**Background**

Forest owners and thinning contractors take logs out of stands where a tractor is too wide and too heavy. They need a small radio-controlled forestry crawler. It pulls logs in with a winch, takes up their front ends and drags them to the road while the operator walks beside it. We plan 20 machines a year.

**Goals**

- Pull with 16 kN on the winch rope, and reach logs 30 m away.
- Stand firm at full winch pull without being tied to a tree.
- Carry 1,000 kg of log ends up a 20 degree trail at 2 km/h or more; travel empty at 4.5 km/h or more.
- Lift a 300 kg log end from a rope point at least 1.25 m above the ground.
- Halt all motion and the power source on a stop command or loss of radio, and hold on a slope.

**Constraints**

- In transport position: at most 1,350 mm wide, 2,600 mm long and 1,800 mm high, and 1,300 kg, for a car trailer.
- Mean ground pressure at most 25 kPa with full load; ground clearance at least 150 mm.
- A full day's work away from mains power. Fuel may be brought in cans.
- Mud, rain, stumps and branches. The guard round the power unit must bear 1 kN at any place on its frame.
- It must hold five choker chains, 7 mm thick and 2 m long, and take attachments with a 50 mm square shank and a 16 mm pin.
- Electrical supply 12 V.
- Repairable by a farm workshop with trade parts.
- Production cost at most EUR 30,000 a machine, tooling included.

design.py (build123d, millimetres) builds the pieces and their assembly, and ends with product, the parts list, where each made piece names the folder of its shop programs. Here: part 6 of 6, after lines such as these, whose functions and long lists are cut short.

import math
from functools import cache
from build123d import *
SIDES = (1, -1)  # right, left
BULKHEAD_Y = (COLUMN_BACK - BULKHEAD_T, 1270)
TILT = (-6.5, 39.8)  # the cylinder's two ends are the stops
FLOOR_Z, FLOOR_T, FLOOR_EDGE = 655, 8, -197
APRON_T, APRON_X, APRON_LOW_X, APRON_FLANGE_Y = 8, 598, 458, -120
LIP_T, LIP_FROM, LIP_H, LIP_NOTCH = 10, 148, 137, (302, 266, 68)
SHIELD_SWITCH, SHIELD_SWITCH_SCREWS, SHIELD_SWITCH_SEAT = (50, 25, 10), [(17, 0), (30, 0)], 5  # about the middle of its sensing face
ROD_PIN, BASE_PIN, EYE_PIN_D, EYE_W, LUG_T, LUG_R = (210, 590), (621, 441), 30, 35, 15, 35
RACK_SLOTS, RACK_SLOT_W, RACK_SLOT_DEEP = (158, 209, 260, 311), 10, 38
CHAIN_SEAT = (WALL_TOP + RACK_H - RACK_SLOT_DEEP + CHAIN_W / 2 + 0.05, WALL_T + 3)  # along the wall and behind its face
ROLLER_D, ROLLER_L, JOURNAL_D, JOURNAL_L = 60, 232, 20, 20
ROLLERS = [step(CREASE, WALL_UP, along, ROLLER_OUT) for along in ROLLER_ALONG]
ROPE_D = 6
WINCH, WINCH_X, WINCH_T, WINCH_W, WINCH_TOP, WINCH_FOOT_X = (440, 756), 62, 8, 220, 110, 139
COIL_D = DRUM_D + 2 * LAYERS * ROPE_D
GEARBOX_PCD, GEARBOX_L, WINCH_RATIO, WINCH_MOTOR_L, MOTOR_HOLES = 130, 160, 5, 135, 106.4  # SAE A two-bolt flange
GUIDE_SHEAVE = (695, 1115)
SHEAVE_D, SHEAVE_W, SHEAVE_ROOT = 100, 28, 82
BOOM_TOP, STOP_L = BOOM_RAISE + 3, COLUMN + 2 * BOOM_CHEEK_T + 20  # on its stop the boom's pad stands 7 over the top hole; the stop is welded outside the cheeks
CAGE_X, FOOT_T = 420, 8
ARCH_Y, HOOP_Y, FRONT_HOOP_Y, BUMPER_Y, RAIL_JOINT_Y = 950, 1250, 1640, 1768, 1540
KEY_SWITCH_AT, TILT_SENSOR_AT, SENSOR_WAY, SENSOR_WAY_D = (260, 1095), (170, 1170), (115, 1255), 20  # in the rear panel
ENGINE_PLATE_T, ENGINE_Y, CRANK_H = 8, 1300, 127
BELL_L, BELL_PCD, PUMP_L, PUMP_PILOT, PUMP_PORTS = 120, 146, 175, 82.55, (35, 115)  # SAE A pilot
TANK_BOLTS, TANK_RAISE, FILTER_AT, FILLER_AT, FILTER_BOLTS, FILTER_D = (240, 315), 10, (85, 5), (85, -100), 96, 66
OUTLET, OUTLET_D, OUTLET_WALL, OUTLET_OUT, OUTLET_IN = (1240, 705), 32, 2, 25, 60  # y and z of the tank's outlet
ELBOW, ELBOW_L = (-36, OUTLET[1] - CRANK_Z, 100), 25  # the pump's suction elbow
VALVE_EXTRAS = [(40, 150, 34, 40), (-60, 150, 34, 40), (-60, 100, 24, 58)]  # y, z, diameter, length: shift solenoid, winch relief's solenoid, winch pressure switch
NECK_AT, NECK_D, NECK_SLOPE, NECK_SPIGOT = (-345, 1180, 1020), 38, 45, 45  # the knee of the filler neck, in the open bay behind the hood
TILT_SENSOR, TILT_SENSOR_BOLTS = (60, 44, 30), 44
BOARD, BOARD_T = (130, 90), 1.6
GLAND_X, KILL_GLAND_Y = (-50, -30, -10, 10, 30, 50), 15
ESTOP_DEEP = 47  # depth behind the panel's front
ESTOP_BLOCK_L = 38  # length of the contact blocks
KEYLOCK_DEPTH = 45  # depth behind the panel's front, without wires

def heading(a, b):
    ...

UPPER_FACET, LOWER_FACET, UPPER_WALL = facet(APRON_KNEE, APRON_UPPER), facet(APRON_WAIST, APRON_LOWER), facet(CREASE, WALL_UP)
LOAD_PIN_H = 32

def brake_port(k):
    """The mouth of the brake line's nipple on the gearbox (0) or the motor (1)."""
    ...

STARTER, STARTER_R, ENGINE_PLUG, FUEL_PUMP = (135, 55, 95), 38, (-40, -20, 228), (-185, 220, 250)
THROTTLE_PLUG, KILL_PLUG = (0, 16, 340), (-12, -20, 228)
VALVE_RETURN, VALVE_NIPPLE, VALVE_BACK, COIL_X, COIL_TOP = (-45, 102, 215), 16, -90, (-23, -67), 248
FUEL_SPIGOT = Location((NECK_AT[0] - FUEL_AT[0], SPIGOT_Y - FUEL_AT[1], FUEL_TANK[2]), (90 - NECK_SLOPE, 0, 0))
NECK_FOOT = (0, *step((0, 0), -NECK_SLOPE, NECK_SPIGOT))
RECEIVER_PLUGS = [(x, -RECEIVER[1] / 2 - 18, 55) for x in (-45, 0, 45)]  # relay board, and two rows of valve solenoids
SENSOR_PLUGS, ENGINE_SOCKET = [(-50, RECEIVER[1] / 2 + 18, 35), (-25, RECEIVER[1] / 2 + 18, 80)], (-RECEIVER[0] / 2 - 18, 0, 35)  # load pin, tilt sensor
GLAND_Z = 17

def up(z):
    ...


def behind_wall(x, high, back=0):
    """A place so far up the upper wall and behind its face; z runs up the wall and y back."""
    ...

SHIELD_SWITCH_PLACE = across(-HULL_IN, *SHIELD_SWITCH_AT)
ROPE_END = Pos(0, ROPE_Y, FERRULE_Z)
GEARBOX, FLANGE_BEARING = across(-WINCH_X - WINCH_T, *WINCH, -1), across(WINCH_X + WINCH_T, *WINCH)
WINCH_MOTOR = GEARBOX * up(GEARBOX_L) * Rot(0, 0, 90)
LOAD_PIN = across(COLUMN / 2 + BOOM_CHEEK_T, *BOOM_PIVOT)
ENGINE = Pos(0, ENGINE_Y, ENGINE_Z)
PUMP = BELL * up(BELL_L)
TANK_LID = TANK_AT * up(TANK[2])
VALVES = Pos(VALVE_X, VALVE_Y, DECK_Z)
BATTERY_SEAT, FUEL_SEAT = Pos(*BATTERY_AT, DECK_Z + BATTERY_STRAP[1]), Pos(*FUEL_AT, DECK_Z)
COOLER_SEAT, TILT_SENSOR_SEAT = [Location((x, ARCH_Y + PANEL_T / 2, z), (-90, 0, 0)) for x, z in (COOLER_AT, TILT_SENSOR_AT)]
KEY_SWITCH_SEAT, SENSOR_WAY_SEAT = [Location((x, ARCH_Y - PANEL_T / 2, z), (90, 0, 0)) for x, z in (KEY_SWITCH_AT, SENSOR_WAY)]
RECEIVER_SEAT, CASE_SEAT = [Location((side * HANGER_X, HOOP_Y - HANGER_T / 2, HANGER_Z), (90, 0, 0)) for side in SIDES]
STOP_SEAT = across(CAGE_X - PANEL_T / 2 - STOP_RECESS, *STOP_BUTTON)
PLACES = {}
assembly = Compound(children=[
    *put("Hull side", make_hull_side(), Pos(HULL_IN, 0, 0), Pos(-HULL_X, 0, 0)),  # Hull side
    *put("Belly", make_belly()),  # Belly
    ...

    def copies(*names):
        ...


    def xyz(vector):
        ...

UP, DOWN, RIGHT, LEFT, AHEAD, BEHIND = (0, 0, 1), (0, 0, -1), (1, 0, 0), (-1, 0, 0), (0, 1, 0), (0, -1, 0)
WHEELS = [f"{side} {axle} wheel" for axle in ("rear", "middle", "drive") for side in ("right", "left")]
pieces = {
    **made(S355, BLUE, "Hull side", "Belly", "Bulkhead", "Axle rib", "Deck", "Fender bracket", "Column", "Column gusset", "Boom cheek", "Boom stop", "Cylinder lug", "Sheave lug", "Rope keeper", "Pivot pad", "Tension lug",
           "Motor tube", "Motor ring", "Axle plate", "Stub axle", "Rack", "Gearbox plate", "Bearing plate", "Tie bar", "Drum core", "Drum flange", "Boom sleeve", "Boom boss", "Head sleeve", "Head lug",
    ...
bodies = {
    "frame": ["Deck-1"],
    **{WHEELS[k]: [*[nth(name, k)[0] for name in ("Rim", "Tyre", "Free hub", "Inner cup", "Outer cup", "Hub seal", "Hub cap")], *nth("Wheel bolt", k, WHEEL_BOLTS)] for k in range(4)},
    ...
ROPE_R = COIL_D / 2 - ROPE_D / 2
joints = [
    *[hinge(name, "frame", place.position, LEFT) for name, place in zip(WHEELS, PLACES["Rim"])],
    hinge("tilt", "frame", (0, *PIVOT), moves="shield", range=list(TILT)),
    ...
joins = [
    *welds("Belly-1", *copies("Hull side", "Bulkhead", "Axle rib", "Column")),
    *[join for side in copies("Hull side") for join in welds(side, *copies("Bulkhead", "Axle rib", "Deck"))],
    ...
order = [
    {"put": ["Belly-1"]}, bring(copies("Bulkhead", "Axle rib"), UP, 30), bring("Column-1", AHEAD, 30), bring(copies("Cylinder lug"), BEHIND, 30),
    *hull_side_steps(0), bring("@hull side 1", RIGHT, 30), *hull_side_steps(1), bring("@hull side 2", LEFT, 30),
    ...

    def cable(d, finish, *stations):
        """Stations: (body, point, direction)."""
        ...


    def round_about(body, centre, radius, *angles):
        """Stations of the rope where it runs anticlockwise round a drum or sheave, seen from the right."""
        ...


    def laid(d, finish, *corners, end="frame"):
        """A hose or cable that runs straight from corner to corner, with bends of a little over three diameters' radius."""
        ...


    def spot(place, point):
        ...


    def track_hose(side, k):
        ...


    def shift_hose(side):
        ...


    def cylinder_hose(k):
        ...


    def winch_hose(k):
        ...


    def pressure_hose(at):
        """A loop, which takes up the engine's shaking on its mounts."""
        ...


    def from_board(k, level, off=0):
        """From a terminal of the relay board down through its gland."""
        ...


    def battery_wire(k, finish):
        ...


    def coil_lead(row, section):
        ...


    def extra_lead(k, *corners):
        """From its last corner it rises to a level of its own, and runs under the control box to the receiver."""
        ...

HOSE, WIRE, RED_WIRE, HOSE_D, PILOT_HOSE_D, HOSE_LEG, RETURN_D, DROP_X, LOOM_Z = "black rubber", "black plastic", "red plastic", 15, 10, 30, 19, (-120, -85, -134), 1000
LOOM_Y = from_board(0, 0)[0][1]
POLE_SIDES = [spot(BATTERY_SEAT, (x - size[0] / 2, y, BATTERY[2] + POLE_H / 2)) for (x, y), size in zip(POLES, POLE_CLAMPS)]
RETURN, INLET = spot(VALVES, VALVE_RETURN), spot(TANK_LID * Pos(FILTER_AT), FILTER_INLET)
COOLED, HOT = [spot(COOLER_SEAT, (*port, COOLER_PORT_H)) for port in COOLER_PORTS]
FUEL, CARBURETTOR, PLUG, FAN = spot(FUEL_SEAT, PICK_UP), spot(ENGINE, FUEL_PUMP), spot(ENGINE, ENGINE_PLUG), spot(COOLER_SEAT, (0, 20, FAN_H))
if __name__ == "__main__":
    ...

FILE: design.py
    STARTER_TOP, EARTH = spot(ENGINE, (STARTER[0] + 15, POLE_SIDES[0][1] - ENGINE_Y, STARTER[2] + STARTER_R - 3)), spot(ENGINE, (115, 170, 18))
    SOCKET, STOP_TERMINAL, KEY_TERMINAL = spot(RECEIVER_SEAT, RECEIVER_PLUGS[0]), spot(STOP_SEAT, (0, ESTOP_BLOCK_L / 2, 8 - ESTOP_DEEP)), spot(KEY_SWITCH_SEAT, (0, 0, -KEYLOCK_DEPTH))
    GAUGE, LEVEL, THROTTLE = spot(LOAD_PIN, (0, 0, LOAD_PIN_H)), spot(TILT_SENSOR_SEAT, (0, 0, TILT_SENSOR[2] + 15)), spot(ENGINE, THROTTLE_PLUG)
    GAUGE_IN, LEVEL_IN, THROTTLE_OUT = [spot(RECEIVER_SEAT, plug) for plug in (*SENSOR_PLUGS, ENGINE_SOCKET)]
    SHIELD_LEAD, KILL, KILL_TERMINAL = spot(SHIELD_SWITCH_PLACE, (SHIELD_SWITCH[0] - SHIELD_SWITCH[1] / 2, 0, SHIELD_SWITCH[2] / 2)), spot(CASE_SEAT, (BOARD[0] / 2, KILL_GLAND_Y, GLAND_Z)), spot(ENGINE, KILL_PLUG)
    ROPE_LEAD = heading(WINCH, GUIDE_SHEAVE) - 90 + math.degrees(math.asin((COIL_D - SHEAVE_ROOT) / 2 / math.dist(WINCH, GUIDE_SHEAVE)))

    # Oil, 180 bar: tank - tandem pump, 2 x 19 l/min - valve bank - two track motors, tilt cylinder, winch motor - cooler - return filter - tank.
    #   The brakes are released by their motors' working pressure: inside the track motors, and by a line of its own at the winch.
    #   Springs hold both track motors in low gear (630 cm3, 2.6 km/h, 5.8 kN a track). The operator's switch works one shift valve, whose two pilot hoses put both in high gear (315 cm3, 5.2 km/h).
    #   The cylinder's holding valve shuts both its ports, so that a burst hose drops nothing. The tracks' whole pull on a rack makes 121 bar, and 149 with the payload; lowering has 40 bar (20 kN).
    #   The winch always starts on its 60 bar relief (3.5 kN of rope on the full drum), which the boom bears at a stall. It gets 180 bar only while that relief's solenoid is on.
    # 12 V: battery 40 Ah, charged by the engine's 16 A coil through the starter cable.
    #   Starter, 100 A: 25 mm2 from the 150 A fuse on the plus pole; 25 mm2 from minus to the crankcase.
    #   Relay board J1, fuse F1 15 A: 2 x 2.5 mm2 from the 25 A fuse on the plus pole.
    #   The key switch (J6) pulls in K1, whose RUN rail feeds the receiver and its sensors, 0.5 A (J4).
    #   Stop: the receiver's stop contact and the button's two NC contacts (J5) hold K2 and K3, in series, which feed the DRIVE rail.
    #   DRIVE rail: the coil of K6, the carburettor's fuel solenoid, 0.5 A (J3), and the receiver's outputs (J4). Without it the valves centre, the brakes close and the fuel is shut off,
    #     and K6's break contact earths the magnetos by the kill lead (J7).
    #     Eight proportional outputs: the valve solenoids, 1.5 A each and three at a time, by the eight coil leads.
    #     The ninth: the throttle actuator, 1 A; first switched output: the choke solenoid, 1 A; both by the receiver's engine cable.
    #     Second switched output: K4 (J4 START), which feeds the starter solenoid, 2 A (J3).
    #     Third: the shift solenoid, 0.5 A; fourth: the winch relief's solenoid, 0.5 A; each by its own lead.
    #   The receiver's interlock inputs, each closed while all is well:
    #     oil pressure switch, by the engine cable: opens the stop contact, once the engine has run for five seconds;
    #     load pin, by its cable through the rear panel: from 5 kN it tells that the rope runs over the boom; at 38 kN, which is 3.5 kN of rope over the outer hole, it stops winding in, driving and tilting;
    #     winch pressure switch, by its lead: the relief's solenoid comes on only once the rope pulls with 50 bar and the load pin is still under 5 kN, and drops with either;
    #     shield switch, by its lead: the rope to the boom clears the wall's top edge up to 11 degrees of tilt. With rope on the boom the shield stops at 8, and from a lower shield the winch won't wind in.
    #   The tilt sensor gives the receiver both angles, by its cable and the two 4 to 20 mA inputs. From them the receiver is to stop winding in and driving forward
    #     before a snagged log can pull the machine over; the angles are still to be worked out. Paying out and backing stay free.
    #   The fairlead moves away from the drum as the shield goes down, so the receiver opens the winch's pay-out with the shield's lowering, for 15 mm of rope a degree.
    #   Cooler fan, 5 A, by K5 from the oil temperature switch (J2).
    cables = [
        cable(ROPE_D, "zinc steel", *round_about("frame", WINCH, COIL_D / 2, ROPE_LEAD), *round_about("frame", GUIDE_SHEAVE, SHEAVE_ROOT / 2 + 0.3, ROPE_LEAD, 10, 50, 90),
              *round_about("shield", ROLLERS[1], ROLLER_D / 2, 90, 135, 180)),
        cable(ROPE_D, "zinc steel", *round_about("shield", ROLLERS[1], ROLLER_D / 2, 180), ("hook", ROPE_END.position, DOWN)),
        laid(OUTLET_D + 8, HOSE, PLACES["Tank outlet"][0].position, (ELBOW[0], *OUTLET), spot(PUMP * up(-ELBOW_L), ELBOW)),
        laid(PILOT_HOSE_D, HOSE, *[(place * brake_port(k) * up(out)).position for place, k, out in ((WINCH_MOTOR, 1, 0), (WINCH_MOTOR, 1, 75), (GEARBOX, 0, 40), (GEARBOX, 0, 0))]),
        *[pressure_hose(at) for at in PUMP_PORTS],
        *[hose for k in range(2) for hose in (track_hose(1, k), track_hose(-1, k), cylinder_hose(k), winch_hose(k))],
        laid(RETURN_D, HOSE, RETURN, (*RETURN[:2], HOT[2]), (HOT[0], HOT[1] + 70, HOT[2]), HOT),
        laid(RETURN_D, HOSE, COOLED, (COOLED[0], INLET[1] + 5, COOLED[2]), (100, *INLET[1:]), INLET),
        laid(11, HOSE, FUEL, (*FUEL[:2], CARBURETTOR[2]), CARBURETTOR),
        laid(NECK_D + 8, HOSE, spot(Pos(NECK_AT), NECK_FOOT), spot(FUEL_SEAT * FUEL_SPIGOT, (0, 0, NECK_SPIGOT))),
        laid(9, RED_WIRE, POLE_SIDES[0], (*STARTER_TOP[:2], POLE_SIDES[0][2]), STARTER_TOP),
        laid(9, WIRE, POLE_SIDES[1], (195, *POLE_SIDES[1][1:]), (195, POLE_SIDES[1][1], EARTH[2]), (195, *EARTH[1:]), EARTH),
        battery_wire(0, RED_WIRE), battery_wire(1, WIRE),
        laid(7, WIRE, *from_board(1, FAN[2]), (FAN[0], FAN[1] + 60, FAN[2]), FAN),
        laid(7, WIRE, *from_board(2, PLUG[2]), (PLUG[0], LOOM_Y, PLUG[2]), PLUG),
        laid(8, WIRE, *from_board(3, LOOM_Z - 22), (0, LOOM_Y, LOOM_Z - 22), (*SOCKET[:2], LOOM_Z - 22), SOCKET),
        laid(6, WIRE, *from_board(4, LOOM_Z - 10), (200, LOOM_Y, LOOM_Z - 10), (CAGE_X - 12, 1330, LOOM_Z - 10), (CAGE_X - 12, STOP_TERMINAL[1], LOOM_Z - 10), (*STOP_TERMINAL[:2], LOOM_Z - 10), STOP_TERMINAL),
        laid(6, WIRE, *from_board(5, LOOM_Z), (20, LOOM_Y, LOOM_Z), (20, 1070, KEY_TERMINAL[2]), (KEY_TERMINAL[0], 1070, KEY_TERMINAL[2]), KEY_TERMINAL),
        laid(7, WIRE, THROTTLE_OUT, (THROTTLE[0], *THROTTLE_OUT[1:]), (THROTTLE[0], THROTTLE[1] - 40, THROTTLE[2]), THROTTLE),
        laid(5, WIRE, GAUGE, (SENSOR_WAY[0], *GAUGE[1:]), (SENSOR_WAY[0], ARCH_Y - 50, SENSOR_WAY[1]), (*GAUGE_IN[:2], SENSOR_WAY[1]), GAUGE_IN),
        laid(5, WIRE, LEVEL, (LEVEL[0], LEVEL[1] + 35, LEVEL[2]), (LEVEL_IN[0], 1090, LEVEL_IN[2] + 35), (*LEVEL_IN[:2], LEVEL_IN[2] + 35), LEVEL_IN),
        *[coil_lead(row, section) for row in range(2) for section in range(4)],
        *[shift_hose(side) for side in SIDES],
        extra_lead(0, SHIELD_LEAD, (SHIELD_LEAD[0], 560, SHIELD_LEAD[2]), (-126, BULKHEAD_Y[0] - 45, 312), (-126, BULKHEAD_Y[0] + 60, 312), (-149, 1000, 312), (-149, 1188, 312)),
        *[extra_lead(k, spot(VALVES, (VALVE_BACK - long + 10, y, z + d / 2))) for k, (y, z, d, long) in enumerate(VALVE_EXTRAS, 1)],
        laid(5, WIRE, KILL, (-30, *KILL[1:]), (KILL_TERMINAL[0], KILL_TERMINAL[1] - 28, LOOM_Z + 30), (KILL_TERMINAL[0], KILL_TERMINAL[1] - 28, KILL_TERMINAL[2]), KILL_TERMINAL),
    ]

    def paid_out(degrees):
        """The drum's turn, and that of what the rope runs over."""
        return {"winch": degrees, **{name: round(degrees * COIL_D / d) for name, d in (("guide sheave", SHEAVE_ROOT), ("lower roller", ROLLER_D))}}

    product = {
        "name": "Kapsen 18 RC forestry crawler",
        "yearly": 20,
        "pieces": pieces,
        "bodies": bodies,
        "joins": joins,
        "joints": joints,
        "stops": [{"joint": "boom foot", "at": 0, "between": ["Rest pad-1", "Boom pin-1"]}, {"joint": "boom foot", "at": BOOM_TOP, "between": ["Boom sleeve-1", "Boom stop-1"]}],
        "loops": [{"between": ["rod", "shield"], "at": [0, *ROD_PIN], "axis": list(RIGHT)}],
        "couples": [
            # The tyres drive the belts by the guides, which lie in the grooves of their treads, and by friction.
            *[{"follows": WHEELS[k], "drive": WHEELS[4 + k % 2], "between": [f"Tyre-{k + 1}", f"Tyre-{5 + k % 2}"], "belt": f"Belt-{1 + k % 2}"} for k in range(4)],
            {"follows": "winch rotor", "drive": "winch", "ratio": WINCH_RATIO, "between": ["Sun shaft-1", "Planet carrier-1"], "unit": True},
            {"follows": "rope", "drive": "winch", "ratio": math.radians(ROPE_R), "drum": "Rope coil-1"},
        ],
        # The engine's crank turns the pump, and oil does the rest. The tilt's figures are those of the cylinder's pull, which lifts, on its shortest lever; its brake is the holding valve.
        "drives": [
            *[{"joint": WHEELS[4 + k], "by": [f"Track motor-{k + 1}", f"Track motor shaft-{k + 1}"], "rated": 1420, "peak": 1530, "speed": 170, "brake": True} for k in range(2)],  # in low gear
            {"joint": "tilt", "by": ["Cylinder barrel-1", "Cylinder rod-1"], "rated": 14200, "peak": 15700, "speed": 15, "brake": True},
            {"joint": "winch", "by": ["Winch motor-1", "Winch motor shaft-1"], "rated": 850, "peak": 920, "speed": 268, "brake": True},
            {"joint": "crank", "by": ["Engine-1", "Crankshaft-1"], "rated": 35, "peak": 40, "speed": 21600},
        ],
        "tools": [{"on": "Floor-1", "at": [0, FLOOR_EDGE, FLOOR_Z], "payload_kg": 1000}],
        "carries": [{"on": ["Floor-1"], "newtons": 9800}],
        "digs": copies("Lip"),
        "cables": cables,
        "order": order,  # each weldment is painted before anything is screwed or pressed to it
        "show": [
            {"move": {WHEELS[4]: -240, WHEELS[5]: -240, "crank": 1440}, "seconds": 1.2, "steady": True},
            {"move": {"tilt": 25.5, "crank": 2880}, "seconds": 1.2},
            {"move": {**paid_out(100), "crank": 3600}, "seconds": 0.8},
            {"move": {**paid_out(0), "crank": 4320}, "seconds": 0.8},
            {"move": {"tilt": TILT[0], "crank": 5760}, "seconds": 1.2},
            {"move": {WHEELS[4]: 120, WHEELS[5]: 0, "crank": 7200}, "seconds": 1.2, "steady": True},
        ],
        "spec": {"size": [1200, 2300, 1620], "grams": 1100000, "volts": 12,
                 # the way through the tank; the rest of the oil's way is hoses and bought units
                 "flows": [{"of": "oil", "bar": 0, "in": xyz((TANK_LID * Pos(*FILTER_AT, -160)).position), "out": xyz((PLACES["Tank outlet"][0] * up(3)).position), "bore": 27}],
                 # 16 kN of rope round the guide sheave, down over the lower roller, and 30 degrees aside; 4.7 kN over the boom, which is the most that the winch's low relief and the load pin let through;
                 # the tracks' whole pull on an inner slot of a rack, and on the hitch; half the winch's on a corner of the lip
                 "loads": [{"on": "Sheave-1", "newtons": 28000, "way": [0, -0.88, -0.48]}, {"on": "Lower roller-1", "newtons": 22600, "way": [0, 0.71, -0.71]},
                           {"on": "Side roller-1", "newtons": 8300, "way": [0.97, 0.26, 0]}, {"on": "Sheave-2", "newtons": 8100, "way": [0, 0.52, -0.85]},
                           {"on": "Rack-1", "newtons": 11500, "way": list(BEHIND), "at": xyz(behind_wall(RACK_SLOTS[0], *CHAIN_SEAT).position)}, {"on": "Hitch tube-1", "newtons": 11500, "way": list(BEHIND)},
                           {"on": "Lip-1", "newtons": 8000, "way": xyz(LOWER_FACET.z_dir), "at": xyz(LOWER_FACET.from_local_coords((APRON_LOW_X - 20, LIP_FROM + LIP_H - 20, -LIP_T)))}]},
    }
